**Background**

Growers and spreading contractors need to put granular fertiliser and seed on wet, steep or standing crops that a tractor can't enter. We want a folding agricultural quadcopter, battery driven, with a granule spreader. We are a specialist maker and sell through dealers, who train the pilots and repair the aircraft. We have our own machining, assembly and test shop. Regional suppliers do moulding, casting, sheet metal, extrusion, composites, surface treatment and electronics.

**Goals**

- Carry 60 kg of granules, 2 to 4 mm in size, in a 60 L hopper filled from bags that may hold lumps.
- Hover full for 0.11 h on one pack, drawing no more than 16.4 kW.
- Weigh no more than 52 kg empty, with the pack.
- Empty the full hopper within one minute.
- Tell the pilot how much is left, and when the hopper is empty.
- Fold by hand, without tools, to 1.4 m wide, 1.2 m long and 1.0 m high.
- Refuse to start unless all four arms are locked open.
- Let a dealer exchange a damaged arm without soldering or opening the body.

**Constraints**

- 500 aircraft a year.
- No wider than 3.4 m over the turning rotors.
- It takes the pack that our dealers already charge: 68.4 V, 30 Ah, 13.5 kg, 275 mm wide, 175 mm deep and 309 mm high. The pack drops in from above. Its connector carries 400 A, and 800 A for 30 s.
- It works outdoors in rain and fertiliser dust, and is hosed down daily. Flight electronics are sealed to IP67.
- A fault in one motor's wiring must not stop another motor.

---

**What 60 kg of granules asks of the aircraft**

The target gives 52 + 60 = 112 kg at take-off. My tally of the pieces comes to about 59 kg empty, an estimate to be weighed, so I size everything for 119 kg. That is 1,167 N, or 292 N a rotor. The cases are loaded hover, full thrust of 550 N a rotor, standing full, and transport folded.

**Lift and power**

1. **Rotors of 56 inch (1,422 mm).** Each sweeps 1.59 m². Ideal hover power is 292^1.5 / √(2 × 1.225 × 1.59) = 2.5 kW. With 0.70 for the rotor and 0.88 for the drive, four take 16.4 kW. Rotors of 48 inch would take 56/48 as much, 19.1 kW, and miss both power and time. The rotors stand 1,626 mm apart, so the discs clear by 204 mm and span 3,048 mm.

2. **Direct drive.** A front rotor carries about 307 N at 1,800 rpm, which needs 3.9 kW / 188 rad/s = 21 N m. Full thrust at 2,400 rpm needs 37 N m. The 138 x 32 mm outrunner gives 25 N m rated and 42 N m peak on its controller's 120 and 200 A. A controller of 100 A would hold it to 21 N m and leave hover no margin. A reducer would ease the motor, but add a wearing part to every arm. We buy the stator and magnets, and make the base, bell and 17 mm shaft. Two 6003 bearings carry it.

**Where hopper and pack go**

3. **Hopper ahead, pack behind.** A pack under the hopper blocks the outlet, and one on top blocks filling. The hopper's axis lies 120 mm ahead of the middle and the pack's 184 mm behind. The full aircraft is still nose-heavy, which is why the front rotors carry more.

4. **The hopper is weighed.** Its shoulders rest on two aluminium seats over four 200 kg load cells, and the spreader hangs from its neck. Inside, the waist holds about 30 L, the belly 21 L, and the funnel and transitions 14 L: 65 L. A screen with 10 mm slots stops lumps.

**Arms that fold past each other**

5. **Hinge pins lean 12°.** Upright pins would fold all four arms at one height, where front and rear tubes collide. With the lean, the rear arms end about 700 mm up and the front ones 420 mm. The price is that thrust tries to fold the rear arms, with 550 N × 0.147 m = 81 N m.

6. **An over-centre lever locks each arm.** A screwed collar needs many turns and its threads fill with dust. The lever's cam pulls a 6 mm stud, and two conical spring washers, pressed 0.28 mm each, hold about 5.7 kN. The stud acts 85 mm from the pin, which gives 485 N m. The arm bears on two pads whose far edge is 26 mm from the pin, so they carry 18.6 kN. Acting 32 mm from the pads' edge, that resists 596 N m of upward bending. Hover asks 307 N × 0.72 m = 221 N m. Full thrust asks 396 N m, and eases the rear latches too, so their studs must hold (396 × 26/32 + 81) / 0.085 = 4.7 kN. With 3.5 kN the pads would part.

7. **The switch reads the lever, not the arm.** An inductive switch makes only when the lever's foot is within 0.4 mm of its rest, 40 mm from the lever's pin: 0.6° open. The safety catch has hooked by then, at 1.1°.

8. **Carbon tube, 50 mm with a 2 mm wall.** At the mouth of its head, full thrust gives 550 N × 625 mm = 344 N m, or 99 MPa. Head, fork and lever are 7075-T6.

**Frame and legs**

9. **Four hollow beams and four milled nodes.** The 30 x 60 mm extrusions carry the looms inside. One node shape serves front and rear on each side, turned over.

10. **Two bent tube loops, 25 x 2 mm.** Standing full and nose-heavy, a front foot puts about 335 N × 134 mm = 45 N m on the knee, 58 MPa. Two crossbars stop the legs from spreading. There are no springs.

**Metering and throwing granules**

11. **A disc under a rotary gate.** Two ports of 40°, between radii of 50 and 90 mm, should pass about 1.3 kg/s. To throw that from the 270 mm disc at 1,300 rpm takes 1.3 × 136 × 0.135² = 3.2 N m.

12. **The disc motor stands beside the drum.** Above the disc, on its axis, it would sit in the granules. A 16:72 belt turns its 0.8 N m into 3.6 N m, and it runs at 5,850 of its 6,000 rpm. A 25:1 gearbox on the disc shaft turns an agitator over the ports. The gate's servo gives 3.2 × 132/32 = 13 N m, against an estimated 2 to 4.

**Power and signals**

13. **One pair of power leads and one signal lead per arm.** Hover draws 16.4 kW / 68.4 V = 240 A, through two 35 mm² leads a pole to copper busbars. Each motor has its own 10 mm² pair, throttle wire and speed wire. Four loose turns in the tube give the hinge its slack. The speed controllers sit in finned cases inboard of the motors, in the wash.

**Making it, at 500 a year**

- Beams: extruded 6061, sawn and drilled. The node spigots have 0.5 and 0.6 mm of play for the extrusion's tolerance, filled with epoxy.
- Nodes, forks, heads, mounts and lever: milled, then anodised. Most pocket corners have a radius of 6.5 mm for a stout cutter.
- Legs: bent soft to a 60 mm radius, aged, then drilled.
- Hinge bolt, latch pins, cam seat and motor shaft: stainless 420, hardened.
- Pod and tail covers, trays, housing, guard and disc: injection moulded, mostly in PA6-GF30, with draft and rounded inside corners. The canopy and tail cover are ASA.
- Hopper: rotomoulded HDPE, 3.5 mm thick. Spacer sleeves at the neck let it come out 2 mm over or under size.
- Controller case: die-cast. Gate and agitator: laser-cut stainless.
- Bought: blades, tubes, motor cores, bearings, sensors, converters, gearbox, servo and connectors.

**Assembly and service**

- Bond and screw beams and nodes on a flat jig, laying the loom as they join.
- Fit guides, load cells, legs and crossbars.
- Bolt on the forks. Slide each arm over its loom, pin it and latch it, then clamp on the motor pod.
- Fit nose, tail, hopper, spreader, pack, blades and, last, the lock pins for the folded arms.
- To change an arm: take off pod cover and hinge guard, pull the keyed pod plug, open the latch, warm and undo the thread-locked hinge screw, draw the hinge bolt and slide the arm off. The plug passes through the tube.

**Check against the brief**

- 60 L: met, about 65 L. 60 kg: full thrust is 2,200 N against 1,167 N, a ratio of 1.9; flight to be tested.
- 0.11 h at 16.4 kW: uses 1.80 of the pack's 2.05 kWh; to be tested. The power limit is narrowly missed on paper: the rotors alone take 16.4 kW, and the electronics add about 0.05 kW. A kilogram less would save 0.2 kW; where to shed it has yet to be worked out.
- 52 kg empty: missed, at an estimated 59 kg. No cheap change sheds 7 kg, and the hover sums already carry it: will the buyer accept it?
- Emptying in a minute: 46 s at the estimated flow; to be tested.
- Load and empty signals: provided by the load cells and a radar sensor at the neck; accuracy to be tested.
- Folded size: met, about 1.22 x 1.02 x 0.90 m. The rear arms fold first. By hand: no tool is needed, but the levers' force is to be tested.
- Start only with locked arms: four switches block arming; to be tested.
- Arm exchange: met, with one plug and no soldering. The plug, 28 x 14 mm, passes beside the 5 mm bolt in the tube's 46 mm bore.
- Width of 3.4 m: met, 3.05 m.
- Pack: met, with 0.5 mm of play a side in its guides. Peak draw is about 640 A, or 4 × 179 = 716 A from an empty pack, against the connector's 800 A for 30 s; to be measured.
- Wiring faults: met for a broken lead or a signal fault. Missed for a short in a motor's power leads: they have no fuse of their own, so it can blow the pack's and stop all four. Each plus lead needs a fuse at the busbar that carries full thrust from an empty pack of 61.2 V, 160 × 68.4 / 61.2 = 179 A, and clears before the pack's, proved by test. Its type, rated for the 78.3 V of a full pack, and its place among the tail's leads have yet to be worked out.
- Rain, hosing and IP67: flight controller, cameras and radars are rated IP67, and so is the radio link, for it sits outside the sealed box. Our own box, tail and spreader, the potted speed controllers, the vented motors and the antennas are to be tested.

The weak spots are my own trade-offs:

- Four rotors can't fly on three, and one failure drops up to 119 kg. Dealers train the pilots to clear the field of people, and the flight controller fences the flight in. The fence stops short of the field's edge by twice the distance that the aircraft covers while it falls: from 5 m up at 8 m/s, that is 2 × 8 × √(2 × 5 / 9.81) = 16 m.
- The front motors hover at 21 of their 25 N m. Whether they and their controllers stay cool enough is to be shown by a hover test in summer heat.
- Latch springs of 5.7 kN leave the rear hinges a fifth in hand at full thrust, but they make the levers stiff, hence the test of their hand force.
- The disc motor has little margin with the gate fully open: the agitator can take another 8 / 25 = 0.3 N m, which makes 3.5 of 3.6 N m before friction. If the measured friction is too much, the gate must open less: 1.1 kg/s takes 2.7 N m and still empties the hopper in 55 s.
- Unsprung legs need a landing test.

**Not ready to lift 60 kg over a field**

The model that follows doesn't have the fuses for the motors' leads yet. They, the kilogram to shed, the hover test in summer heat and the test of the levers' force hold up its release; the weight waits for the buyer.

design.py (build123d, millimetres) builds the pieces and their assembly, and ends with product, the parts list, where each made piece names the folder of its shop programs. Its other words: bodies: what moves as one, the first standing still; joins: how the copies of a body hold; joints: a tree, each at 0 in the pose drawn; stops: copies that meet at the end of a range; couples: gears, screws, belts and cables; cables: drawn only; order: each copy with the way it comes from, and how far; show: about six seconds of the product at work; limbs: a latch, tab or flap that bends as part of its piece; yearly: how many are made in a year; spec: the ratings, loads, sizes and flows of such a product; drives: what moves each axis; tools: tool points with their payload; balances: it walks, flies, swims or balances; unit: two parts of one bought reducer or screw. Part 1 of 5:

FILE: design.py
"""Folding agricultural quadcopter, 60 L class, with granule spreader. The nose points to -y."""
import functools
import math

from build123d import *


# Layout
PROP_D = 1422
ROTOR_XY = 813  # the rotors stand on a square, 2300 across the diagonal
ARM_Z = 560
SWEEP = 40  # arms against the cross axis
ROLL = 12  # hinge pins lean about the arm, so that the front arms fold under the rear ones
FOLD, STOW = 120, (15, 10)  # the rear arms fold first; the stowed blades of the front and rear rotors point this far outside their arms
CORNERS = [(-1, -1), (1, -1), (1, 1), (-1, 1)]
PROP_ANGLES = [-40, 40, -35, 35]
PITCH = {3: 0.5, 4: 0.7, 5: 0.8, 6: 1, 8: 1.25}
CLEAR = {3: 3.4, 4: 4.5, 5: 5.5, 6: 6.6, 8: 8.2}
LEAD_IN = 0.5
GASKET_T, GASKET_GAP = 3, 2  # foam, free and between its stops
INSIDE_R, OUTSIDE_R, ROOT_R = 1.3, 3.8, 0.7  # mouldings: where two walls meet, and at the roots of ribs and bosses

# Centre frame
BEAM_W, BEAM_H, BEAM_WEB, BEAM_FLANGE = 30, 60, 2.5, 5
BEAM_TOP = ARM_Z + BEAM_H / 2
RAIL_X, CROSS_Y = 160, 300
SIDE_L, CROSS_L = 450, 270
SPIGOT_L, SPIGOT_PLAY, SPIGOT_LEAD = 38, (0.5, 0.6), 1  # the play takes the extrusion's +-0.3 and leaves a bond line; the screws are tightened once the epoxy has cured
SIDE_WAY_D, CROSS_WAY_D = 18, 19
NODE_WINDOW = [(5, -57, 6.5), (60, -12, 6.5), (35.5, 17, 6.5), (5, 3, 6.5)]  # leaves walls of 7, at 50 MPa under full thrust
BEAM_SCREWS = (10, 30)  # from the beam's end
CROSS_PORT_X, CROSS_PORT_Z, CROSS_PORT_D = (28, 53), 13, 18
SHELF_SCREW_X = (-85, 85)
CELL_Y, CELL_H, CELL_EARS, CELL_PORT_D = (-160, -40), 25, 18, 12
SEAT_L, SEAT_W, SEAT_T, SLEEVE_OD, RIVET_NUT_D = 160, 36, 5, 10, 7

# Arm hinge; lengths named _S run in from the rotor along the arm
NODE_S, FACE_S = 765, 720
FORK_L, FORK_W, FORK_H = NODE_S - FACE_S, 56, 64
FORK_BOLT, FORK_WAY_D, PILOT_D, HEAD_WAY_D, WAY_CHAMFER = 17, 24, 30, 44, 1.5
PIVOT, EAR_R, TONGUE_H, SPACER_T, HINGE_D = (11, 40), 11, 36, 1.5, 12
HORN_L, HORN_R = 20, 4  # the stop of the folded arm
HINGE_BUSH = (HINGE_D, 14, 12)  # bore, outside, length
PAD_V, PAD_H = 14, 0.5  # the shut arm bears on two pads near the pin, so the latch presses them with 18.6 kN and the joint stays shut to 596 N m
LOCK_R, LOCK_ANGLE, LOCK_BOSS = 22, 115, 9  # from the pivot; a ball lock pin through both ears holds the folded arm, to 150 N m
LOCK_D, LOCK_GRIP, LOCK_TIP, LOCK_BALL, LOCK_BALL_OUT, LOCK_SEAT = 8, 60, 8, 3, 0.75, (13, 2.2)  # the seat is a spot face in each ear
FLANGE_L, HEAD_L, TUBE_SEAT, TUBE_BOLT_U = 22, 95, 20, 55
TUBE_D, TUBE_WALL, TUBE_END_S = 50, 2, 58
LATCH_V, LATCH_W, LATCH_SLOT, LUG_L, LUG_V = -45, 30, 10, 16, -52
CAM_SEAT_T, CAM_SEAT_SCREWS = 6, [(-35, -10), (-35, 10)]
ANCHOR_U, ANCHOR_D, ANCHOR_FLAT, CLEVIS_GAP, LEVER_PIN_D = -22, 14, 5.5, 16, 12
CAM_R, CAM_E, CAM_PAST = 12, 4, 8
CAM_U = LUG_L + CAM_SEAT_T + CAM_R + CAM_E * math.cos(math.radians(CAM_PAST))
LEVER_L, LEVER_OPEN, LEVER_FREE, LINK_SWING, STUD_D, STUD_AF, STUD_TAIL = 100, 90, 72, 22, 6, 8, 22
LATCH_SPRING, LATCH_SPRING_H = (6.4, 14, 1.5), 1.72  # DIN 6796 M6, 2 high when free; at its fitted height it pulls the stud with 5.7 kN
RIB_U, RIB_V, RIB_W = 62, -36, 26  # the shut lever lies on this rib
SWITCH_U, SWITCH_D, SWITCH_L, SWITCH_GAP = 78, 6.5, 16, 0.5  # it senses the lever's foot from 0.9, which is 0.6 degrees open
SAFETY_PLAY = 1.2  # the catch hooks at 1.1 degrees open, before the switch makes
SAFETY_H, SAFETY_T, SAFETY_ROOT, SAFETY_BARB, SAFETY_BEND, SAFETY_SCREWS = 6.5, 1.6, -28.5, 1.6, 8, [(-9, -31.5), (9, -31.5)]
GUARD_S, GUARD_L, GUARD_W, GUARD_SCREW_S = 797, (127, 174), 28, (787, 774)

# Motor pod, from the motor's axis at the height of the tube, +x outward
MOUNT_TOP, MOUNT_W, MOUNT_R, MOUNT_PLATE, MOUNT_TAIL, MOUNT_END, CLAMP_END = 35, 80, 42, 8, 6, -139, -114
MOUNT_WALL_END, MOUNT_RELIEFS = -16, [(-96, -76, 30), (-62, -29, 35.5)]  # the reliefs in its flanks: from x, to x, and y
MOUNT_RIB_END, MOUNT_RIB_Z, MOUNT_LEDGE_Y = 14, 12, 22  # the side walls run on under the motor as ribs, with ledges for the pod socket
CLAMP_GAP, CLAMP_EAR, CLAMP_WALL = 0.5, 9, 4
CLAMP_SCREWS = [(x, y) for x in (-103, -69) for y in (-33, 33)]  # tightened to 4 N m
POD_DOWEL_X, POD_DOWEL_D, POD_DOWEL_L = -86, 5, 16  # sets the motor upright and keeps the pod on the tube
LEAD_WAY = (13.5, 31.5)  # channels in the mount, which leave 5 of metal over the tube
MOTOR_SCREWS = [(x, y) for x in (-20, 20) for y in (-20, 20)]
POD_SCREWS = [(-22, -35.5), (-22, 35.5)]
POD_R, POD_BOTTOM, POD_WALL, LAMP_X = 77, -33.5, 2, 48
POD_INLETS, POD_INLET, POD_VENT = (-62, 62), (16, 18), (-100, 12, 8)  # notches in the rim: angles, width and depth; holes in the flanks: x, z, diameter
POD_SOCKET_AT, POD_SOCKET_EARS, POD_PLUG, POD_PLUG_IN = (4, 0, 20), 26, (34, 28, 14), 14  # the plug passes the tube bolt, so an arm slides off its loom
SWITCH_PLUG_X, SWITCH_PLUG_EAR = 32, 7.5
ESC_X, ESC_L, ESC_H, ESC_WALL, ESC_FINS, ESC_FIN_H = -108, 62, 32, 2.5, range(-27, 28, 6), 11
ESC_SCREWS, ESC_BOARD_SCREWS = [(x, y) for x in (-24, 24) for y in (-35, 35)], [(0, -21), (0, 21)]
ESC_THREAD = 7  # in the mount, where two of the holes end over its reliefs
ESC_STACK = (3, 2.3, 1.6)  # heat spreader, transistors, board

# Motor, from the underside of its base
MOTOR_D, STATOR_D, STATOR_Z, NECK_D, MOTOR_PILOT_D = 149, 138, (17, 49), 50, 40
RING_Z, RING_BORE, BELL_TOP = (7, 56), 145, 66
MOTOR_BEARING, MOTOR_BEARING_Z = (17, 35, 10, 22.8), (2, 40)  # 6003
VENT_R, VENTS, VENT_D = 51, 8, 32
HUB_SCREWS = [(x, y) for x in (-15.5, 15.5) for y in (-15.5, 15.5)]
SEAT_R, SLIDE_R = 17.49, 17.51  # the lower outer ring is pressed in and takes the thrust; the upper one slides on a wave washer
WAVE_WASHER, BEARING_SPACER = (29, 34.6, 0.4, 1.7), (17.2, 21, 27.8)  # bore, outside, sheet and fitted height (3.8 free); bore, outside, length
WAVE_Z, SHAFT_BORE = MOTOR_BEARING_Z[1] - WAVE_WASHER[3], (10, 58)  # the bore's diameter and upper end
BASE_PROFILE = [(SEAT_R, -6), (19.5, -6), (20, -5.5), (20, 0), (75, 0), (75, 1.5), (71, 4), (35, 4), (33, 6), (33, 13), (29, 17), (25, 17), (25, 49), (24, 50),
                (18, 50), (SLIDE_R, 49.5), (SLIDE_R, WAVE_Z), (15.5, WAVE_Z), (15.5, 12), (SEAT_R, 12)]
BELL_HUB_R, SHAFT_HEAD_Z = 27, 64  # the bell's hub grips the shaft from the upper bearing to the shaft's head
BELL_PROFILE = [(11.5, 51), (BELL_HUB_R, 51), (BELL_HUB_R, 56), (70, 56), (70, 51), (72, 51), (72.47, 51.5), (72.47, 56), (74.5, 56), (74.5, 58), (68, 62), (32, 66), (16.1, 66),
                (16.1, SHAFT_HEAD_Z), (11, SHAFT_HEAD_Z), (11, 51.5)]
SHAFT_PROFILE = [(0, -2), (8, -2), (8.5, -1.5), (8.5, 0.85), (8.1, 0.85), (8.1, 1.95), (8.5, 1.95), (8.5, 50), (10.5, 50), (11.03, 51), (11.03, SHAFT_HEAD_Z), (16, SHAFT_HEAD_Z), (16, 67.5), (15.5, 68), (0, 68)]

# Propeller: blade rows are radius, leading edge, trailing edge, pitch angle, thickness, droop
BLADE_PIVOT, ROOT_D, ROOT_T, BUSH_D, WASHER_T, BLADE_FOLD = 45, 44, 12, 12, 1, 98
HUB_FOOT, HUB_PLATE, HUB_CAP, HUB_W, HUB_BORE, BLADE_PLAY = 6, 10, 8, 46, 30, 0.1
RING_GROOVE, FRICTION_RING = (7.6, 11.6, 2.3), (16, 3)  # the groove's radii and depth
BLADE_Z = BELL_TOP + HUB_FOOT + HUB_PLATE + WASHER_T + ROOT_T / 2
BLADE_ROWS = [(51, 17.5, -17.5, 0, 10.6, 0), (80, 21, -22, 5, 11, 0), (112, 23, -35, 14, 11.5, 0), (150, 27, -54, 20, 11, 0), (200, 29, -60, 20, 10, 1), (280, 28, -53, 17, 8.5, 2), (370, 26, -46, 14, 7, 2),
              (460, 22, -40, 12, 5.8, 0), (550, 18, -35, 10, 4.6, -4), (625, 12, -31, 9, 3.6, -9), (680, 3, -27, 8, 2.8, -14), (PROP_D / 2, -12, -24, 8, 2, -19)]
BLADE_CAMBER, BLADE_NECK = 0.06, 130  # camber as a share of the chord; inside this radius the section fills out to carry the pull

# Landing gear
LEG_D, LEG_WALL, LEG_BEND = 25, 2, 60
FOOT_D, FOOT_L, FOOT_X, FOOT_Y = 42, 64, 310, (228, 398)
LEG_TOP, KNEE_Z, SKID_Y, SKID_Z = (178, 260), 468, 108, 125  # the raised middle lets the granules out
SOCKET_D, SOCKET_L, SOCKET_T, SOCKET_SCREW_Y, SOCKET_BOLT_Z = 33, 42, 6, 25, 20
BAR_D, BAR_WALL, BAR_Z, TEE_WALL, TEE_L, TEE_BAR_L, TEE_BOLT = 20, 1.5, 252, 3.5, 64, 68, 42
RADAR_W, RADAR_DEPTH, RADAR_H, RADAR_POST_X, RADAR_POST_W, RADAR_RISE = 284, 40, 44, 81, 40, 41
TIE_X, PAYLOAD_CABLE_D = 35, 7

# Hopper, from its outlet's axis
HOPPER_Y, HOPPER_WALL, HOPPER_R, HOPPER_HOLLOW_R = -120, 3.5, 9, 3
SHOULDER_Z = BEAM_TOP + CELL_H + SEAT_T
# levels: z, half width, front, rear, half of the front face, half of the rear face
HOPPER_BELLY = [(SHOULDER_Z, 192, -160, 200, 94, 100), (670, 247, -160, 200, 134, 134), (811, 247, -160, 200, 134, 134), (836, 212, -136, 140, 132, 150)]
COLLAR_W, COLLAR_Y, COLLAR_TOP, MOUTH_RIM = 197, (-132, 134), 874, 31
WAIST_W, WAIST_Y, WAIST_CORNER = 138, (-149, 189), 44
OUTLET_D, OUTLET_Z, OUTLET_BORE, FUNNEL_Z, FUNNEL_SLOPE = 202, 164, 176, 201, 35
PANEL_DEPTH = 5
BREATHER_AT, BREATHER_D = (115, 860), 3  # two small holes in the collar, under the lid's rim
LID_Z, LID_WALL, LID_STEP, LID_TOP, LID_OPEN, VENT_AT = 868, 2.5, 880.8, 895, 112, (-105, -32)
LID_AXIS, LID_KNUCKLE, LID_SCREW_X, LID_SCREW_Z, CATCH_SCREW_X = (COLLAR_Y[1] + 20, 875), 110, 40, 856, 36

# Spreader
GUARD_D, GUARD_RIM_Z, GUARD_RIBS, DECK_R, DECK_Z = 440, 86, 24, 135, 115
GUARD_EYE, GUARD_KNEE = (0, -198), (160, 102)  # inside the knee the cone is steeper, and its ribs part it into flats
DECK_WEEPS, WEEP = [(100, DECK_R + 6), (-184, -166)], (8, 1.2)  # the deck is shut over the disc; water leaves on top, by grooves that no granule passes
DRUM_D, DRUM_TOP, FLOOR_Z, PLASTIC_T, BULGE_D, BULGE_STEP = 216, 195, 148, 2.7, 68, 176
PORT_R, PORT_ANGLE, GATE_TRAVEL, GATE_Z, GATE_T = (50, 90), 40, 46, 141.5, 2  # open, the two ports pass 1.3 kg a second
WIPER_W, WIPER_T = 5, 2
GEAR_M, GATE_TEETH, PINION_TEETH, SERVO_ANGLE = 1.5, 132, 32, 18
DISC_MOTOR_Y, BIG_TEETH, SMALL_TEETH, BELT_PITCH, BELT_W, BELT_Z, BELT_TAKE_UP = -140, 72, 16, 3, 9, 129.5, 3  # GT3 3M, 417 long
DISC_MOTOR_D, DISC_MOTOR_H, DISC_MOTOR_PCD, DISC_MOTOR_SHAFT, DISC_MOTOR_FLAT = 50, 46, 30, 8, 3.5
SLIDE_T, SLIDE_BORE, SLIDE_TONGUE, JACK_Y = 6, 20, 28.5, -175.5  # a screw through the drum's wall draws the motor's slide out, and takes the belt's pull
MOTOR_RING, MOTOR_RING_GROOVE, SERVO_RING, SERVO_RING_SEAT = (41, 1.5), (20.25, 22.25, 1.15), (13, 2), (18.2, 1.3)  # O-rings that shut the drive housing's floor
DISC_D, DISC_Z, VANES, DRIVE_AF = 270, 52, 6, 8  # the vanes lie 8 under the guard's rim, so granules may rise 5 degrees from their top
DISC_BEARING, DISC_BEARING_Z, SEAL_Z = (10, 26, 8, 15.1), (104, 146), 156.5  # 6000
SPINDLE_THREAD, SPINDLE_Z = 13.5, (DISC_Z, DISC_Z + 20, 164, 178)  # foot, the ends of the flats for the disc and for the gearbox, top
GEARBOX_Z, GEARBOX_D, GEARBOX_H, GEARBOX_FLANGE, GEARBOX_PCD, GEARBOX_RATIO = 161.5, 42, 45, (60, 4), 51, 25  # on the disc shaft; it turns the agitator at 52 rpm
GEARBOX_HUB_D, GEARBOX_INPUT, GEARBOX_OUTPUT, AGITATOR_SCREWS = 16, (3, 19.5), (32, 8), [(-10, 0), (10, 0)]  # the input hub's ends; the output flange's diameter and height
AGITATOR_T, AGITATOR_W, AGITATOR_BEND, AGITATOR_LEG, AGITATOR_R, AGITATOR_GAP = 3, 16, 4, 36, 85, 5  # its feet sweep the ports, just over a granule's size above the floor
DRUM_SCREWS = [(116 * math.cos(math.radians(a)), 116 * math.sin(math.radians(a))) for a in (0, 60, 120, 180)] + [(-58, -160), (58, -160)]
LOBE_SCREWS = [(-72, -105), (48, -139)]
NECK_BOLTS, NECK_BOLT_Z, NECK_SEAL = (-10, 90, 190), 184.5, (198.6, 209.6, 6)
NECK_SLEEVE = (5.3, 8, 8)  # the drum slides on three of these, so the moulded neck may be 2 larger or smaller
SENSOR_ANGLE, SENSOR_Z = -118, 173  # the empty sensor looks into the neck beside a port, above what stays lying on the floor
SPREADER_BOARD, SPREADER_BOARD_AT, SPREADER_BOARD_HOLES = (41, 37), (-46.5, -127.5, 176), [(-16.5, -14.5), (16.5, 14.5)]
SPREADER_PLUGS = {"payload cable": (-3, -13.5), "gate servo": (4.5, 13.3), "disc motor": (12.5, -14.5), "empty sensor": (-13, 14.5)}

# Nose and tail
SEAM_Z, NOSE_SEAM, SHELL_T = 617, 604, 2.5  # where the tail and the nose part
NOSE_W, NOSE_Y, NOSE_R = 190, (-505, -290), 110  # the corners stay 20 outside the rotor discs in plan, and 40 from the blade tips
# canopy rows: y, height of the side decks, height of the ridge, half width of the ridge, half width of its foot
CANOPY_ROWS = [(-285, 688, 717, 70, 122), (-330, 685, 714, 70, 122), (-362, 660, 711, 68, 124), (-403, 650, 705, 67, 124), (-480, 638, 647, 64, 86), (-510, 633, 636, 62, 82)]
POST_AT, POST_D, POST_Z, MAST_L = (155, -396), 38, (625, 691), 95
TRAY_FLOOR, CHIN_FLOOR, CHIN_Y, CHIN_REAR, CHIN_DRAFT, CAMERA_Z = 545, 487, -490, -325, 6, 510
TUB_FACET = 4  # the flat on the tray's front leans back by so much, and widens downward
CANOPY_SCREWS = [(s * x, y, z) for s in (-1, 1) for x, y, z in ((142, -362, 640), (142, -446, 622))]
BOX_AT, BOX_SIZE, BOX_FLOOR, BOX_LID_T = (0, -391, 502), (150, 100, 43), 3, 4
BOX_EARS = [(x, y) for x in (-83, 83) for y in (-35, 35)]
BOX_SCREWS = [(x, y) for x in (-69, 69) for y in (-44, 44)]
HUB_BOARD, HUB_BOARD_HOLES, HUB_BOARD_Z = (124, 76), [(x, y) for x in (-57, 57) for y in (-19, 19)], 9
# each lead has a connector of its own: the upper row goes to the plugs along the board's front, the lower row to those along its rear
HUB_LEADS = (("accessory supply", "arm 1", "arm 4", "payload", "flight controller", "arm 3", "arm 2", "flight supply"),
             ("load cell 1", "load cell 2", "rear camera", "front camera", "radio link", "battery data", "load cell 3", "load cell 4"))
HUB_PLUGS = {name: (15 * (k - 3.5), y) for row, y in zip(HUB_LEADS, (-31, 32)) for k, name in enumerate(row)}
BOX_PORTS, BOX_PORT_D = {name: (15 * (k - 3.5), z) for row, z in zip(HUB_LEADS, (35, 20)) for k, name in enumerate(row)}, 8
CONTROLLER_AT, CONTROLLER_FEET, RECEIVER_AT = (-22, 0), [(x, y) for x in (-34, 34) for y in (-30, 30)], (46, 0)
TAIL_W, TAIL_Y, TAIL_FLOOR, TAIL_TOP, TAIL_DRAFT = 122, (286, 494), 535, 646, 2
TAIL_RIM, TAIL_LAP, TAIL_VENT = 4, 8, (0, 340)  # the cover's skirt laps over the tray's rim
TAIL_SCREWS = [(x, y, 622) for y in (474, 335) for x in (-101, 101)]
# the plus bar lies on the right and the minus bar on the left; x from the middle of the tail, y from the middle of the bar
BUS_Y, BUS_Z, BUS_SPAN, BUS_W, BUS_T = 426, 585, (6, 100), 36, 5
MAIN_LUGS, BUS_LUGS, LUG_ROW, BUS_FEET, BUS_TAP_X, FOOT_ROW = (16, 35), (52, 65, 78, 91), -8, (34, 92), 16, 11
POWER_BOARD, STANDOFF_L, POWER_PLUGS = (108, 62), 25, {"converter": -30, "flight converter": 0, "disc motor": 30}
CONVERTER_Z, CONVERTERS = 550, {"Converter": (465, 56, 20), "Flight converter": (362, 34, 10)}  # y, half the distance of the ears, height
PACK, PACK_Y, PACK_Z = (275, 175, 309), 184, 470
GUIDE_TOP, GUIDE_PLAY, GUIDE_FLARE, CATCH_Z = 645, 0.5, (5, 20), 590  # the flare's width and length
GUIDE_HOLES = [(y, z) for y in (-62, -12, 12, 62) for z in (-18, 18)]
PLUG_Y, PLUG_TOP, PLUG_EARS, PLUG_SIZE, PLUG_FLOAT, BUFFER_H = 307, 652, 66, (98, 22), 1.5, 15
CANOPY_GATE, TAIL_COVER_GATE, HOUSING_GATE = (0, NOSE_Y[1], NOSE_SEAM), (0, TAIL_Y[0] - TAIL_RIM - 2.9, SEAM_Z - TAIL_LAP), (DRUM_SCREWS[0][0] + 10.1, 0, DECK_Z)


# Shared features

def sin(degrees):
    return math.sin(math.radians(degrees))


def cos(degrees):
    return math.cos(math.radians(degrees))


def tan(degrees):
    return math.tan(math.radians(degrees))


def polar(r, degrees, about=(0, 0)):
    return (about[0] + r * cos(degrees), about[1] + r * sin(degrees))


def outline(corners, inset=0, z=0):
    """A face from corners (x, y, radius) that run anticlockwise, its sides moved in by inset."""
    points, ends = [Vector(c[0], c[1], z) for c in corners], []
    for k, corner in enumerate(corners):
        come, go = (points[k] - points[k - 1]).normalized(), (points[(k + 1) % len(points)] - points[k]).normalized()
        turn = math.atan2(come.cross(go).Z, come.dot(go))
        inward = Vector(0, 0, 1).cross(come + go).normalized()
        tip = points[k] + inward * (inset / math.cos(turn / 2))
        r = max(corner[2] - inset * math.copysign(1, turn), 0.5) if len(corner) > 2 and corner[2] else 0
        run = r * abs(math.tan(turn / 2))
        ends.append((tip - come * run, tip + inward * math.copysign(r / math.cos(turn / 2) - r, turn), tip + go * run))
    edges = []
    for k, (start, middle, end) in enumerate(ends):
        if (end - start).length > 1e-6:
            edges.append(Edge.make_three_point_arc(start, middle, end))
        if (ends[(k + 1) % len(ends)][0] - end).length > 1e-6:
            edges.append(Edge.make_line(end, ends[(k + 1) % len(ends)][0]))
    return Face(Wire(edges))


def oblong(x0, x1, y0, y1, r=0):
    return [(x0, y0, r), (x1, y0, r), (x1, y1, r), (x0, y1, r)]


def both_sides(half):
    """Corners on the +x side, rising in y, and their mirror images."""
    return [*half, *[(-c[0], *c[1:]) for c in reversed(half)]]


def wrapped(circles, inset=0, z=0):
    """The face that a string encloses round circles (x, y, radius), given anticlockwise."""
    discs = [(x, y, r - inset) for x, y, r in circles]
    normals = [math.degrees(math.atan2(b[1] - a[1], b[0] - a[0]) - math.acos((a[2] - b[2]) / math.dist(a[:2], b[:2]))) for a, b in zip(discs, discs[1:] + discs[:1])]
    on = lambda c, angle: Vector(*polar(c[2], angle, c), z)
    edges = []
    for k, c in enumerate(discs):
        sweep_angle = (normals[k] - normals[k - 1]) % 360
        edges.append(Edge.make_three_point_arc(*[on(c, normals[k - 1] + f * sweep_angle) for f in (0, 0.5, 1)]))
        edges.append(Edge.make_line(on(c, normals[k]), on(discs[(k + 1) % len(discs)], normals[k])))
    return Face(Wire(edges))


def skin(*faces):
    """A solid ruled from face to face."""
    return Solid.make_loft([f.outer_wire() for f in faces], ruled=True)


def drafted(corners, z0, z1, angle=1, inset=0):
    """A prism from z0 that narrows toward z1."""
    return skin(outline(corners, inset, z0), outline(corners, inset + abs(z1 - z0) * tan(angle), z1))


def peg(x, y, z0, z1, d, angle=1):
    """A round boss, d across at its tip z1."""
    return Solid.make_cone(d / 2 + abs(z1 - z0) * tan(angle), d / 2, abs(z1 - z0), Plane((x, y, z0), z_dir=(0, 0, z1 - z0)))


def rod(at, way, d, length):
    return Solid.make_cylinder(d / 2, length, Plane(at, z_dir=way))


def drill(points, way, d, depth):
    add([rod(p, way, d, depth) for p in points], mode=Mode.SUBTRACT)


def tap(points, way, d, depth):
    """Blind threads, with the core hole three pitches deeper."""
    drill(points, way, d, depth)
    drill(points, way, d - PITCH[d], depth + 3 * PITCH[d])


def gate_pocket(x, y, z, d):
    """Room for the gate's scar on the moulding that lies here."""
    return peg(x, y, z + 1, z - 0.6, d, 10)


def pilot(points, way, d, depth):
    """Cored holes, d across at the mouth, as for tapping screws."""
    add([Solid.make_cone(d / 2, d / 2 - depth * tan(0.6), depth, Plane(p, z_dir=way)) for p in points], mode=Mode.SUBTRACT)


def slots(points, z, d, travel, depth):
    """Holes that are drawn out along y, from the height z down."""
    for x, y in points:
        add(Solid.extrude(Pos(x, y, z) * wrapped([(0, -travel / 2, d / 2), (0, travel / 2, d / 2)]), (0, 0, -depth)), mode=Mode.SUBTRACT)


def lead_in(points, way, d, size=LEAD_IN):
    """A chamfer at the mouth of a bore."""
    add([Solid.make_cone(d / 2 + size, d / 2, size, Plane(p, z_dir=way)) for p in points], mode=Mode.SUBTRACT)


def edges_between(solid, z0, z1):
    return [e for e in solid.edges() if z0 < e.bounding_box().min.Z and e.bounding_box().max.Z < z1]


def hollow_edges(solid, edges):
    normals = {edge: [] for edge in edges}
    for face in solid.faces():
        for edge in filter(normals.__contains__, face.edges()):
            normals[edge].append(face.normal_at(edge @ 0.5))
    return [edge for edge, n in normals.items() if n[0].dot(n[-1]) < 0.9 and solid.is_inside(edge @ 0.5 + (n[0] - n[-1]).normalized() * 0.5)]


def round_hollows(builder, r, *heights):
    """Fillets the hollow corners that lie at these heights, or above the first of a pair and up to the second."""
    spans = [h if isinstance(h, tuple) else (h, h) for h in heights]
    edges = [e for z0, z1 in spans for e in edges_between(builder.part, z0 - 0.1, z1 + 0.1) if z0 == z1 or e.center().Z > z0 + 0.1]
    fillet(hollow_edges(builder.solid(), edges), r)


def level(points, z):
    return [(x, y, z) for x, y in points]


def spun(profile):
    """The half section of a round piece, from (radius, z), to be revolved about Z."""
    return Face(Wire.make_polygon([(r, 0, z) for r, z in profile]))


def sector(r0, r1, middle, angle, corner=0):
    """Corners of a port between two radii."""
    a, b = middle - angle / 2, middle + angle / 2
    return [(*polar(r0, a), corner), (*polar(r1, a), corner), (*polar(r1 / cos(angle / 4) ** 0.5, middle), corner * 8), (*polar(r1, b), corner), (*polar(r0, b), corner)]


def gear_flanks(teeth, first, count):
    """Involute teeth of module GEAR_M with 0.2 of backlash each, as edges; tooth 0 stands at the angle first."""
    r = GEAR_M * teeth / 2
    base, tip, root = r * cos(20), r + GEAR_M, r - 1.25 * GEAR_M
    involute = lambda q: math.degrees(math.tan(a := math.acos(min(base / q, 1))) - a)
    half = lambda q: 90 / teeth - math.degrees(0.1 / r) + involute(r) - involute(q)
    edges = []
    for k in range(count):
        at = first + k * 360 / teeth
        up, down = ([polar(q, at + side * half(q)) for q in (root, r, tip)] for side in (-1, 1))
        edges += [Edge.make_three_point_arc(*up), Edge.make_line(up[2], down[2]), Edge.make_three_point_arc(*down[::-1])]
        if k < count - 1 or count == teeth:
            edges.append(Edge.make_line(down[0], polar(root, at + 360 / teeth - half(root))))
    return edges


UP, DOWN = (0, 0, 1), (0, 0, -1)
LOW = (Align.CENTER, Align.CENTER, Align.MIN)


# Centre frame

def beam_section():
    with BuildSketch() as section:
        RectangleRounded(BEAM_W, BEAM_H, 3)
        RectangleRounded(BEAM_W - 2 * BEAM_WEB, BEAM_H - 2 * BEAM_FLANGE, 1, mode=Mode.SUBTRACT)
    return section.sketch


def beam_screws(length):
    return [side * (length / 2 - s) for side in (-1, 1) for s in BEAM_SCREWS]


CROSS_PORTS = [s * x for s in (-1, 1) for x in CROSS_PORT_X]
CELL_SCREW_Y = [y + s * CELL_EARS for y in CELL_Y for s in (-1, 1)]
GUIDE_SCREWS = [(PACK_Y + y, z) for y, z in GUIDE_HOLES if PACK_Y + y < SIDE_L / 2 - SPIGOT_L]


def make_side_beam():
    """The right one; rolled over, it is the left one, so both flanges are drilled. The holes underneath drain it."""
    with BuildPart() as beam:
        extrude(Plane.XZ * beam_section(), SIDE_L / 2, both=True)
        drill([(0, y, BEAM_H / 2) for y in beam_screws(SIDE_L)], DOWN, CLEAR[6], BEAM_H)
        drill([(0, y, BEAM_H / 2) for y in CELL_SCREW_Y], DOWN, 4, BEAM_H)
        drill([(-BEAM_W / 2, y, z) for y, z in GUIDE_SCREWS], (1, 0, 0), RIVET_NUT_D, BEAM_W / 2)
        drill([(0, sum(CELL_Y) / 2, BEAM_H / 2)], DOWN, CELL_PORT_D, BEAM_H)  # leads of the load cells
    return beam.part


def make_cross_beam():
    """+y faces away from the hopper."""
    with BuildPart() as beam:
        extrude(Plane.YZ * beam_section(), CROSS_L / 2, both=True)
        drill([(x, 0, BEAM_H / 2) for x in beam_screws(CROSS_L)], DOWN, CLEAR[6], BEAM_H)
        drill([(x, 0, BEAM_H / 2) for x in SHELF_SCREW_X], DOWN, 5, BEAM_H / 2)
        drill([(x, BEAM_W / 2, CROSS_PORT_Z) for x in CROSS_PORTS], (0, -1, 0), CROSS_PORT_D, 5)
    return beam.part


def on_arm(s, v=0):
    """A point of the right rear arm, from the crossing of the beams; v is toward the middle of the machine."""
    return (ROTOR_XY - RAIL_X - s * cos(SWEEP) + v * sin(SWEEP), ROTOR_XY - CROSS_Y - s * sin(SWEEP) - v * cos(SWEEP))


NODE_SIDE, NODE_CROSS = SIDE_L / 2 - CROSS_Y, CROSS_L / 2 - RAIL_X
NODE_SOCKET = [(0, LEG_TOP[1] - CROSS_Y + s * SOCKET_SCREW_Y) for s in (-1, 1)]

NODE_FACE = Plane((*on_arm(NODE_S), 0), x_dir=(sin(SWEEP) * cos(ROLL), -cos(SWEEP) * cos(ROLL), sin(ROLL)), z_dir=(-cos(SWEEP), -sin(SWEEP), 0))
FORK_SCREWS = [(a * FORK_BOLT, b * FORK_BOLT) for a in (-1, 1) for b in (-1, 1)]
SPIGOT_SCREWS = [(0, NODE_SIDE - s) for s in BEAM_SCREWS] + [(NODE_CROSS - s, 0) for s in BEAM_SCREWS]
SIDE_WAY_L, CROSS_WAY_L = SPIGOT_L - NODE_SIDE + 3, SPIGOT_L - NODE_CROSS + 22


@functools.cache
def make_right_node():
    """The right rear node; turned over, it is the right front one."""
    half, inner, outer = BEAM_W / 2, on_arm(NODE_S, FORK_W / 2), on_arm(NODE_S, -FORK_W / 2)
    face, inward = NODE_FACE, NODE_FACE.z_dir
    spigot = oblong(*[s * (w - play) / 2 for w, play in zip((BEAM_W - 2 * BEAM_WEB, BEAM_H - 2 * BEAM_FLANGE), SPIGOT_PLAY) for s in (-1, 1)], 2)
    with BuildPart() as node:
        extrude(outline([(-half, NODE_SIDE), (half, NODE_SIDE), (half, inner[1] - (inner[0] - half) * tan(SWEEP), 12), inner, outer, (outer[0] - (outer[1] - half) / tan(SWEEP), half, 12),
                         (NODE_CROSS, half), (NODE_CROSS, -half), (-half, -half, 8.5)]), BEAM_H / 2, both=True)
        for shoulder in (Plane.XZ.offset(-NODE_SIDE), Plane((NODE_CROSS, 0, 0), x_dir=(0, 1, 0), z_dir=(-1, 0, 0))):
            add(shoulder * skin(outline(spigot), outline(spigot, z=SPIGOT_L - SPIGOT_LEAD), outline(spigot, SPIGOT_LEAD, SPIGOT_L)))
        extrude(outline(NODE_WINDOW), BEAM_H, both=True, mode=Mode.SUBTRACT)
        drill([(0, NODE_SIDE - SPIGOT_L, 0)], (0, 1, 0), SIDE_WAY_D, SIDE_WAY_L)
        drill([(NODE_CROSS - SPIGOT_L, 0, 0)], (1, 0, 0), CROSS_WAY_D, CROSS_WAY_L)
        drill([face.origin], inward, FORK_WAY_D, 50)
        drill([face.origin], inward, PILOT_D, 3.5)
        lead_in([face.origin], inward, PILOT_D)
        tap([face.from_local_coords(p) for p in level(FORK_SCREWS, 0)], inward, 6, 14)
        for side in (-1, 1):
            tap(level(SPIGOT_SCREWS, side * (BEAM_H / 2 - BEAM_FLANGE)), (0, 0, -side), 6, 10.5)
            tap(level(NODE_SOCKET, side * BEAM_H / 2), (0, 0, -side), 5, 12)
        tap(level([on_arm(s) for s in GUARD_SCREW_S], -BEAM_H / 2), UP, 4, 10)
    return node.part


def make_left_node():
    with BuildPart() as node:
        add(make_right_node())
        mirror(about=Plane.YZ, mode=Mode.REPLACE)
    return node.part


GUIDE_HALF, GUIDE_Y, GUIDE_H = PACK[1] / 2 + GUIDE_PLAY + 2.65, (PACK_Z - ARM_Z - 3, GUIDE_TOP - ARM_Z), 22


def guide_body():
    """Its open end leans 4 degrees, for the mould shuts off there."""
    (low, high), (flare, run), draft = GUIDE_Y, GUIDE_FLARE, GUIDE_H * tan(0.8)
    plan = lambda z, side, end: outline(both_sides([(GUIDE_HALF - side, low + side, 3), (GUIDE_HALF - side, high - run), (GUIDE_HALF - side + flare * (1 - end / run), high - end)]), z=z)
    return skin(plan(GUIDE_H, 0, 0), plan(0, draft, GUIDE_H * tan(4)))


def guide_channel():
    (low, high), (flare, run), half = GUIDE_Y, GUIDE_FLARE, GUIDE_HALF - 2.6
    channel = drafted(both_sides([(half, low + 2.7, 2), (half, high - run, 20), (half + 2 * flare, high + run)]), GUIDE_H + 1, 3, 0.85)
    return channel.fillet(INSIDE_R, channel.edges().group_by(Axis.Z)[0])


def make_battery_guide():
    """Lies on the side beam's inner face."""
    (low, high), run, gap = GUIDE_Y, GUIDE_FLARE[1], RAIL_X - BEAM_W / 2 - PACK[0] / 2 - GUIDE_PLAY
    slope = Solid.extrude(Plane.YZ.offset(-GUIDE_HALF) * outline([(low, 1), (high - 2, 1), (high - 2, 3.9), (high - run, gap), (low, gap)]), (2 * GUIDE_HALF, 0, 0))
    with BuildPart() as guide:
        add(guide_body())
        add(guide_channel(), mode=Mode.SUBTRACT)
        add([drafted(oblong(x - 1.2, x + 1.2, low + 6, high - 2.5, 1), 2, gap + 1) & slope for x in (-75, -45, 45, 75)])
        add(drafted(oblong(-40, 40, CATCH_Z - ARM_Z, CATCH_Z - ARM_Z + 2.5, 1), 2, gap))  # the pack's catch hooks under this rib
        round_hollows(guide, ROOT_R, 3)
        drill(level(GUIDE_HOLES, 0), UP, CLEAR[5], 3)
        drill(level(GUIDE_HOLES, 0), UP, 10.6, 1)  # heads of the rivet nuts
    return guide.part


def make_load_cell():
    with BuildPart() as cell:
        extrude(outline(oblong(-13, 13, -23, 23, 5)), 4)
        Cylinder(12.5, CELL_H - 4, align=LOW)
        Cylinder(10, CELL_H, align=LOW)
        drill([(0, s * CELL_EARS, 0) for s in (-1, 1)], UP, CLEAR[4], 4)
        drill([(0, 0, CELL_H)], DOWN, 6, 14)
    return cell.part


SEAT_HOLES = [(0, y - sum(CELL_Y) / 2) for y in CELL_Y]


def make_hopper_seat():
    """Lies on two load cells and spreads their load along the hopper's shoulder."""
    with BuildPart() as seat:
        extrude(outline(oblong(-SEAT_W / 2, SEAT_W / 2, -SEAT_L / 2, SEAT_L / 2, 8)), SEAT_T)
        drill(level(SEAT_HOLES, 0), UP, CLEAR[6], SEAT_T)
    return seat.part


# Landing gear

LEG_SLOPE = (FOOT_X - LEG_TOP[0]) / (KNEE_Z - FOOT_D / 2)
LEG_HALF = [(*LEG_TOP, ARM_Z - BEAM_H / 2 - SOCKET_T), (*LEG_TOP, KNEE_Z), (FOOT_X, FOOT_Y[1], FOOT_D / 2), (FOOT_X, FOOT_Y[0], FOOT_D / 2), (FOOT_X - LEG_SLOPE * (SKID_Z - FOOT_D / 2), SKID_Y, SKID_Z)]
LEG_PATH = [Vector(x, -y, z) for x, y, z in LEG_HALF] + [Vector(p) for p in reversed(LEG_HALF)]
LEG_WAY = (Vector(LEG_HALF[2]) - Vector(LEG_HALF[1])).normalized()
TEE_AT = Vector(LEG_HALF[1]) + LEG_WAY * ((BAR_Z - KNEE_Z) / LEG_WAY.Z)
TEE_NORMAL = Vector(0, -LEG_WAY.Z, LEG_WAY.Y).normalized()
BAR_L = 2 * round(TEE_AT.X - 20)
SOCKET_BOLT = ARM_Z - BEAM_H / 2 - SOCKET_BOLT_Z
FOOT_MID = round(sum(FOOT_Y) / 2 - 29)
LEG_DRAINS = [(FOOT_X, s * (FOOT_MID + FOOT_L / 2 + 3), (FOOT_D - LEG_D) / 2) for s in (-1, 1)]


def leg_holes():
    """Middle and direction of each cross hole in a leg."""
    return [hole for s in (-1, 1) for hole in ((Vector(LEG_TOP[0], s * LEG_TOP[1], SOCKET_BOLT), Vector(1, 0, 0)),
                                                (Vector(TEE_AT.X, s * TEE_AT.Y, TEE_AT.Z), Vector(0, s * TEE_NORMAL.Y, TEE_NORMAL.Z)))]


def make_leg():
    edges, last = [], LEG_PATH[0]
    for before, corner, after in zip(LEG_PATH, LEG_PATH[1:], LEG_PATH[2:]):
        come, go = (corner - before).normalized(), (after - corner).normalized()
        run = LEG_BEND * tan(come.get_angle(go) / 2)
        edges += [Edge.make_line(last, corner - come * run), Edge.make_tangent_arc(corner - come * run, come, last := corner + go * run)]
    with BuildPart() as leg:
        with BuildSketch(Plane(LEG_PATH[0], z_dir=DOWN)):
            Circle(LEG_D / 2)
            Circle(LEG_D / 2 - LEG_WALL, mode=Mode.SUBTRACT)
        sweep(path=Wire([*edges, Edge.make_line(last, LEG_PATH[-1])]))
        for at, way in leg_holes():
            drill([at - way * LEG_D], way, CLEAR[4], 2 * LEG_D)
        drill([Vector(p) - UP for p in LEG_DRAINS], UP, 3, 5)
    return leg.part


def make_leg_socket():
    """z = 0 lies on the node, +z points down the leg."""
    back = RAIL_X - LEG_TOP[0]
    with BuildPart() as socket:
        extrude(wrapped([(0, 0, SOCKET_D / 2 + 1), (back, SOCKET_SCREW_Y, 8), (back, -SOCKET_SCREW_Y, 8)]), SOCKET_T)
        Cylinder(SOCKET_D / 2, SOCKET_L, align=LOW)
        drill([(0, 0, SOCKET_L)], DOWN, LEG_D + 0.2, SOCKET_L - SOCKET_T)
        lead_in([(0, 0, SOCKET_L)], DOWN, LEG_D + 0.2)
        drill([(0, 0, 0)], UP, 18, SOCKET_T)
        drill([(back, s * SOCKET_SCREW_Y, 0) for s in (-1, 1)], UP, CLEAR[5], SOCKET_T)
        drill([(-SOCKET_D, 0, SOCKET_BOLT_Z)], (1, 0, 0), CLEAR[4], 2 * SOCKET_D)
    return socket.part


def bar_holes():
    return [(Vector(s * (TEE_AT.X - TEE_BOLT), 0, 0), TEE_NORMAL) for s in (-1, 1)] + [(Vector(s * RADAR_POST_X, 0, 0), Vector(UP)) for s in (-1, 1)]


def make_crossbar():
    with BuildPart() as bar:
        with BuildSketch(Plane.YZ):
            Circle(BAR_D / 2)
            Circle(BAR_D / 2 - BAR_WALL, mode=Mode.SUBTRACT)
        extrude(amount=BAR_L / 2, both=True)
        for at, way in bar_holes():
            drill([at - way * BAR_D], way, CLEAR[4], 2 * BAR_D)
    return bar.part


TEE_H, TEE_GAP = LEG_D / 2 + TEE_WALL + 0.5, 0.4  # the gap lets the halves squeeze the tubes
TEE_LEG = Vector(LEG_WAY.X, -math.hypot(LEG_WAY.Y, LEG_WAY.Z), 0)


def tee_tubes():
    return rod(TEE_LEG * -2 * TEE_L, TEE_LEG, LEG_D, 4 * TEE_L).fuse(rod((0, 0, 0), (-1, 0, 0), BAR_D, 2 * TEE_BAR_L))


@functools.cache
def make_right_tee_half():
    """The crossbar leaves along -x, the leg's foot lies toward -y."""
    leg, r, q, half = TEE_LEG, LEG_D / 2, BAR_D / 2, TEE_L / 2
    along_leg = Plane((0, 0, 0), x_dir=DOWN, z_dir=leg)
    along_bar = Plane((0, 0, 0), x_dir=DOWN, z_dir=(-1, 0, 0))
    with BuildPart() as tee:
        revolve(along_leg * spun([(0, -half), (r, -half), (r + TEE_WALL, 1 - half), (r + TEE_WALL, half - 1), (r, half), (0, half)]), Axis((0, 0, 0), leg))
        revolve(along_bar * spun([(0, 0), (q + 3, 0), (q + 3, TEE_BAR_L - 5), (q + 6, TEE_BAR_L - 4.5), (q + 6, TEE_BAR_L - 1), (q, TEE_BAR_L), (0, TEE_BAR_L)]), Axis.X)
        add([peg(x, 0, 5, TEE_H, 9.5, 2) for x in (0, -TEE_BOLT)])
        add(tee_tubes(), mode=Mode.SUBTRACT)
        drill([(0, 0, 0), (-TEE_BOLT, 0, 0)], UP, CLEAR[4], TEE_H)
        split(bisect_by=Plane.XY.offset(TEE_GAP))
    return tee.part


def make_left_tee_half():
    with BuildPart() as tee:
        add(make_right_tee_half())
        mirror(about=Plane.XZ, mode=Mode.REPLACE)
    return tee.part


def make_foot():
    half = FOOT_L / 2
    with BuildPart() as foot:
        revolve(spun([(LEG_D / 2 - 0.2, -half), (16, -half), (FOOT_D / 2 - 1, 9 - half), (FOOT_D / 2, 0), (FOOT_D / 2 - 1, half - 9), (16, half), (LEG_D / 2 - 0.2, half)]))
    return foot.part


RADAR_POST = [(-6, -13, 3), (6, -13, 3), (13, -7, 6), (13, RADAR_RISE, 1), (-13, RADAR_RISE, 1), (-13, -7, 6)]
RADAR_POST_VOID = oblong(-10, 10, 13.5, RADAR_RISE - 3, 2)


def make_radar_post():
    with BuildPart() as post:
        extrude(Plane.YZ * outline(RADAR_POST), RADAR_POST_W / 2, both=True)
        extrude(Plane.YZ * outline(RADAR_POST_VOID), RADAR_POST_W, both=True, mode=Mode.SUBTRACT)
        drill([(-RADAR_POST_W, 0, 0)], (1, 0, 0), BAR_D + 0.3, 2 * RADAR_POST_W)
        drill([(0, 0, RADAR_RISE)], DOWN, CLEAR[4], 60)
    return post.part


def make_cable_tie():
    """Round the crossbar and the cable behind it; its head faces forward."""
    bundle = [(0, 0, BAR_D / 2), ((BAR_D + PAYLOAD_CABLE_D) / 2, 0, PAYLOAD_CABLE_D / 2)]
    with BuildPart() as tie:
        extrude(wrapped(bundle, -1.3), 2.4, both=True)
        extrude(outline(oblong(-BAR_D / 2 - 5.6, 1 - BAR_D / 2, -4, 4, 1)), 4, both=True)
        extrude(wrapped(bundle), 6, both=True, mode=Mode.SUBTRACT)
    return tie.part


TERRAIN_SCREWS = [(-50, -12), (50, -12)]


def make_obstacle_radar():
    front = -RADAR_DEPTH / 2
    with BuildPart() as radar:
        Box(RADAR_W, RADAR_DEPTH, RADAR_H, align=LOW)
        fillet(radar.edges(), 3)
        for x0, x1 in ((-RADAR_W / 2 + 8, -48), (48, RADAR_W / 2 - 8)):
            for z in (7, 25):
                extrude(Plane.XZ.offset(-front) * outline(oblong(x0, x1, z, z + 12, 2)), -4, mode=Mode.SUBTRACT)
        with Locations(*[(x, front + 2, z) for x in (-33, -11, 11, 33) for z in (9, 22, 35)]):
            Box(13, 14, 10)
        drill([(s * RADAR_POST_X, 0, 0) for s in (-1, 1)], UP, 4, 9)
        drill(level(TERRAIN_SCREWS, 0), UP, 3, 8)
    return radar.part


def make_terrain_radar():
    with BuildPart() as radar:
        extrude(outline(oblong(-59, 59, -44, -4, 5)), -14)
        chamfer(radar.edges().group_by(Axis.Z)[0], 2)
        drill(level(TERRAIN_SCREWS, 0), DOWN, CLEAR[3], 14)
    return radar.part


# Arm hinge: x runs out along the arm from the hinge's face, y toward the pin, z along the pin

FORK_SEAT = 22  # depth of the screws' counterbores
SLOT_FLOOR = LATCH_V + STUD_AF / 2 / cos(30)  # the shut link lies on it


CLEVIS_FLOOR = LATCH_V + STUD_TAIL * sin(LINK_SWING) + STUD_D / 2 * cos(LINK_SWING) - 0.5 * sin(LINK_SWING)  # the tail of the swung-out stud stops on it
LOCK_AT = polar(LOCK_R, LOCK_ANGLE, PIVOT)
LOCK_HOLE = polar(LOCK_R, LOCK_ANGLE - FOLD, PIVOT)
EAR_GAP = TONGUE_H / 2 + SPACER_T + 0.1
FORK_WAIST, FORK_WAIST_H = oblong(5 - FORK_L, -7, -FORK_W, 21, 6.5), 50

def make_hinge_fork():
    """Both ears have a seat for the lock pin, so that one fork serves left and right."""
    side, top = FORK_W / 2, FORK_H / 2
    with BuildPart() as fork:
        extrude(Plane.YZ * outline([(-side, -top, 10), (side, -top), (side, top), (-side, top, 10)]), -FORK_L)
        extrude(outline([(-FORK_L, side - 1), (0, side - 1), (0, PIVOT[1] - EAR_R), (PIVOT[0], PIVOT[1] - EAR_R), polar(LOCK_BOSS, 130, LOCK_AT), (-FORK_L, side)]), top, both=True)
        extrude(wrapped([(*PIVOT, EAR_R), (*LOCK_AT, LOCK_BOSS)]), top, both=True)
        extrude(outline(oblong(-FORK_L, 2 * PIVOT[0] + 1, side, 80)), EAR_GAP, both=True, mode=Mode.SUBTRACT)
        extrude(Plane.YZ * outline([(-side, -top), (PAD_V, -top), (PAD_V, -EAR_GAP), (side, -EAR_GAP), (side, EAR_GAP), (PAD_V, EAR_GAP), (PAD_V, top), (-side, top)]), -PAD_H, mode=Mode.SUBTRACT)
        for s in (-1, 1):
            extrude(outline(FORK_WAIST, z=s * FORK_WAIST_H / 2), top, dir=(0, 0, s), mode=Mode.SUBTRACT)
        extrude(outline([(-FORK_L, 1 - side), (-FORK_L, CLEVIS_FLOOR), (ANCHOR_U - 11, CLEVIS_FLOOR, 6.5), (ANCHOR_U - 11, LATCH_V - 11, 10), (ANCHOR_U + 11, LATCH_V - 11, 10),
                         (ANCHOR_U + 11, -side, 6.5), (-3, -side), (-3, 1 - side)]), LATCH_W / 2, both=True)
        extrude(Plane.YZ * outline(oblong(-70, CLEVIS_FLOOR, -CLEVIS_GAP / 2, CLEVIS_GAP / 2, 6.5)), -FORK_L, mode=Mode.SUBTRACT)
        add(rod((-FORK_L, 0, 0), (-1, 0, 0), PILOT_D - 0.1, 3))
        drill([(0, 0, 0)], (-1, 0, 0), FORK_WAY_D, FORK_L + 3)
        lead_in([(-PAD_H, 0, 0)], (-1, 0, 0), FORK_WAY_D, WAY_CHAMFER)
        drill([(0, y, z) for y, z in FORK_SCREWS], (-1, 0, 0), CLEAR[6], FORK_L)
        drill([(0, y, z) for y, z in FORK_SCREWS], (-1, 0, 0), 11, FORK_SEAT)
        drill([(*LOCK_AT, -top)], UP, LOCK_D + 0.1, FORK_H)
        for s in (-1, 1):
            drill([(*LOCK_AT, s * top)], (0, 0, -s), *LOCK_SEAT)
        for at, d, length in ((PIVOT, HINGE_BUSH[1], FORK_H), ((ANCHOR_U, LATCH_V), ANCHOR_D, LATCH_W)):
            drill([(*at, -length / 2)], UP, d, length)
            for s in (-1, 1):
                lead_in([(*at, s * length / 2)], (0, 0, -s), d)
    return fork.part


TONGUE_R = 8.5  # round the lock hole
TONGUE_END = LOCK_HOLE[0] + TONGUE_R


def sleeve_section(reach, width):
    """The sleeve with a rib that is blended into it."""
    with BuildSketch() as section:
        Circle(FORK_W / 2)
        add(outline(oblong(*sorted((0, reach)), -width / 2, width / 2)))
        fillet([v for v in section.vertices() if abs(abs(v.Y) - width / 2) < 0.01 and abs(v.X) < FORK_W / 2], 10.5)
    return section.sketch


def make_arm_head():
    """Folded, the hole in its tongue lines up with the lock pin's holes in the fork."""
    side, top = FORK_W / 2, FORK_H / 2
    horn = polar(HORN_L, 180 + math.degrees(math.asin((PIVOT[1] - side - HORN_R) / HORN_L)) - FOLD, PIVOT)
    with BuildPart() as head:
        extrude(Plane.YZ * outline([(-side, -top, 13), (side, -top, 6), (side, top, 6), (-side, top, 13)]), FLANGE_L)
        extrude(wrapped([(*PIVOT, EAR_R), (*LOCK_HOLE, TONGUE_R), (*horn, HORN_R)]), TONGUE_H / 2, both=True)
        extrude(outline([(0, side - 1), (TONGUE_END, side - 1), (TONGUE_END, LOCK_HOLE[1]), (0, PIVOT[1])]), TONGUE_H / 2, both=True)
        extrude(outline([(0, -side), (0, LUG_V, 5), (LUG_L, LUG_V), (LUG_L, -side)]), LATCH_W / 2, both=True)
        extrude(Plane.YZ * outline(oblong(-60, SLOT_FLOOR, -LATCH_SLOT / 2, LATCH_SLOT / 2, 4.5)), LUG_L, mode=Mode.SUBTRACT)
        extrude(Plane.YZ.offset(FLANGE_L) * sleeve_section(RIB_V, RIB_W), HEAD_L - FLANGE_L)
        extrude(Plane.YZ.offset(FLANGE_L) * sleeve_section(LOCK_HOLE[1], TONGUE_H), TONGUE_END - FLANGE_L)
        extrude(outline(oblong(FLANGE_L, RIB_U, RIB_V - 1, -side)), side, both=True, mode=Mode.SUBTRACT)  # room for the cam
        drill([(HEAD_L, 0, 0)], (-1, 0, 0), TUBE_D + 0.2, HEAD_L - TUBE_SEAT)  # bond line 0.1
        lead_in([(HEAD_L, 0, 0)], (-1, 0, 0), TUBE_D + 0.2)
        drill([(0, 0, 0)], (1, 0, 0), HEAD_WAY_D, TUBE_SEAT)
        lead_in([(0, 0, 0)], (1, 0, 0), HEAD_WAY_D, WAY_CHAMFER)
        drill([(TUBE_BOLT_U, 0, -TUBE_D)], UP, CLEAR[5], 2 * TUBE_D)
        drill([(SWITCH_U, RIB_V, 0)], (0, 1, 0), SWITCH_D + 0.1, SWITCH_L)
        drill([(0, y, z) for y, z in CAM_SEAT_SCREWS], (1, 0, 0), CLEAR[3], LUG_L)
        tap([(HEAD_L, y, z) for z, y in SAFETY_SCREWS], (-1, 0, 0), 3, 8)
        for at, d in ((PIVOT, HINGE_BUSH[1]), (LOCK_HOLE, LOCK_D + 0.2)):
            drill([(*at, -TONGUE_H / 2)], UP, d, TONGUE_H)
            for s in (-1, 1):
                lead_in([(*at, s * TONGUE_H / 2)], (0, 0, -s), d)
    return head.part


def make_cam_seat():
    """Hardened. It is hollow on its outer side, so that the cam can't roll off."""
    face, middle, inner, r = LUG_L + CAM_SEAT_T, LATCH_V - CAM_E * sin(CAM_PAST), -FORK_W / 2 - 0.5, CAM_R + 0.2
    with BuildPart() as seat:
        with BuildSketch():
            add(outline([(LUG_L, LUG_V), (face + 1.4, LUG_V), (face + 1.4, middle), (face, middle), (face, inner), (LUG_L, inner)]))
            with Locations((face + r, middle)):
                Circle(r, mode=Mode.SUBTRACT)
        extrude(amount=LATCH_W / 2, both=True)
        extrude(Plane.YZ * outline(oblong(-60, SLOT_FLOOR + 0.3, -LATCH_SLOT / 2, LATCH_SLOT / 2, 4.5)), 2 * face, mode=Mode.SUBTRACT)
        drill([(LUG_L, y, z) for y, z in CAM_SEAT_SCREWS], (1, 0, 0), 3, CAM_SEAT_T)
    return seat.part


LOCK_BALL_AT = (LOCK_D / 2 + LOCK_BALL_OUT - LOCK_BALL / 2, 0, -LOCK_GRIP - LOCK_BALL / 2)


def make_fold_lock_pin():
    """From its shoulder. In flight it stays in the fork, beside the tongue. Its button, which lets the balls in, is drawn as part of the handle"""
    r, tip = LOCK_D / 2, -LOCK_GRIP - LOCK_TIP
    with BuildPart() as pin:
        revolve(Plane.XZ * outline([(0, tip), (r - 1.2, tip), (r, tip + 1.2), (r, 0), (6, 0), (6, 2.5), (11, 2.5, 1.5), (11, 17.5, 1.5), (4, 17.5), (4, 21.5, 0.6), (0, 21.5)]))
        drill([(-r, 0, LOCK_BALL_AT[2])], (1, 0, 0), LOCK_BALL + 0.06, LOCK_D)
    return pin.part


def make_fold_lock_ball():
    with BuildPart() as ball:
        Sphere(LOCK_BALL / 2)
    return ball.part


def make_hinge_bush():
    """Rolled from steel strip and lined with PTFE; it runs dry."""
    bore, outside, length = HINGE_BUSH
    r, q = bore / 2, outside / 2
    with BuildPart() as bush:
        revolve(spun([(r + 0.2, 0), (q - 0.2, 0), (q, 0.6), (q, length - 0.6), (q - 0.2, length), (r + 0.2, length), (r, length - 0.2), (r, 0.2)]))
    return bush.part


TUBE_L = FACE_S - TUBE_SEAT - TUBE_END_S
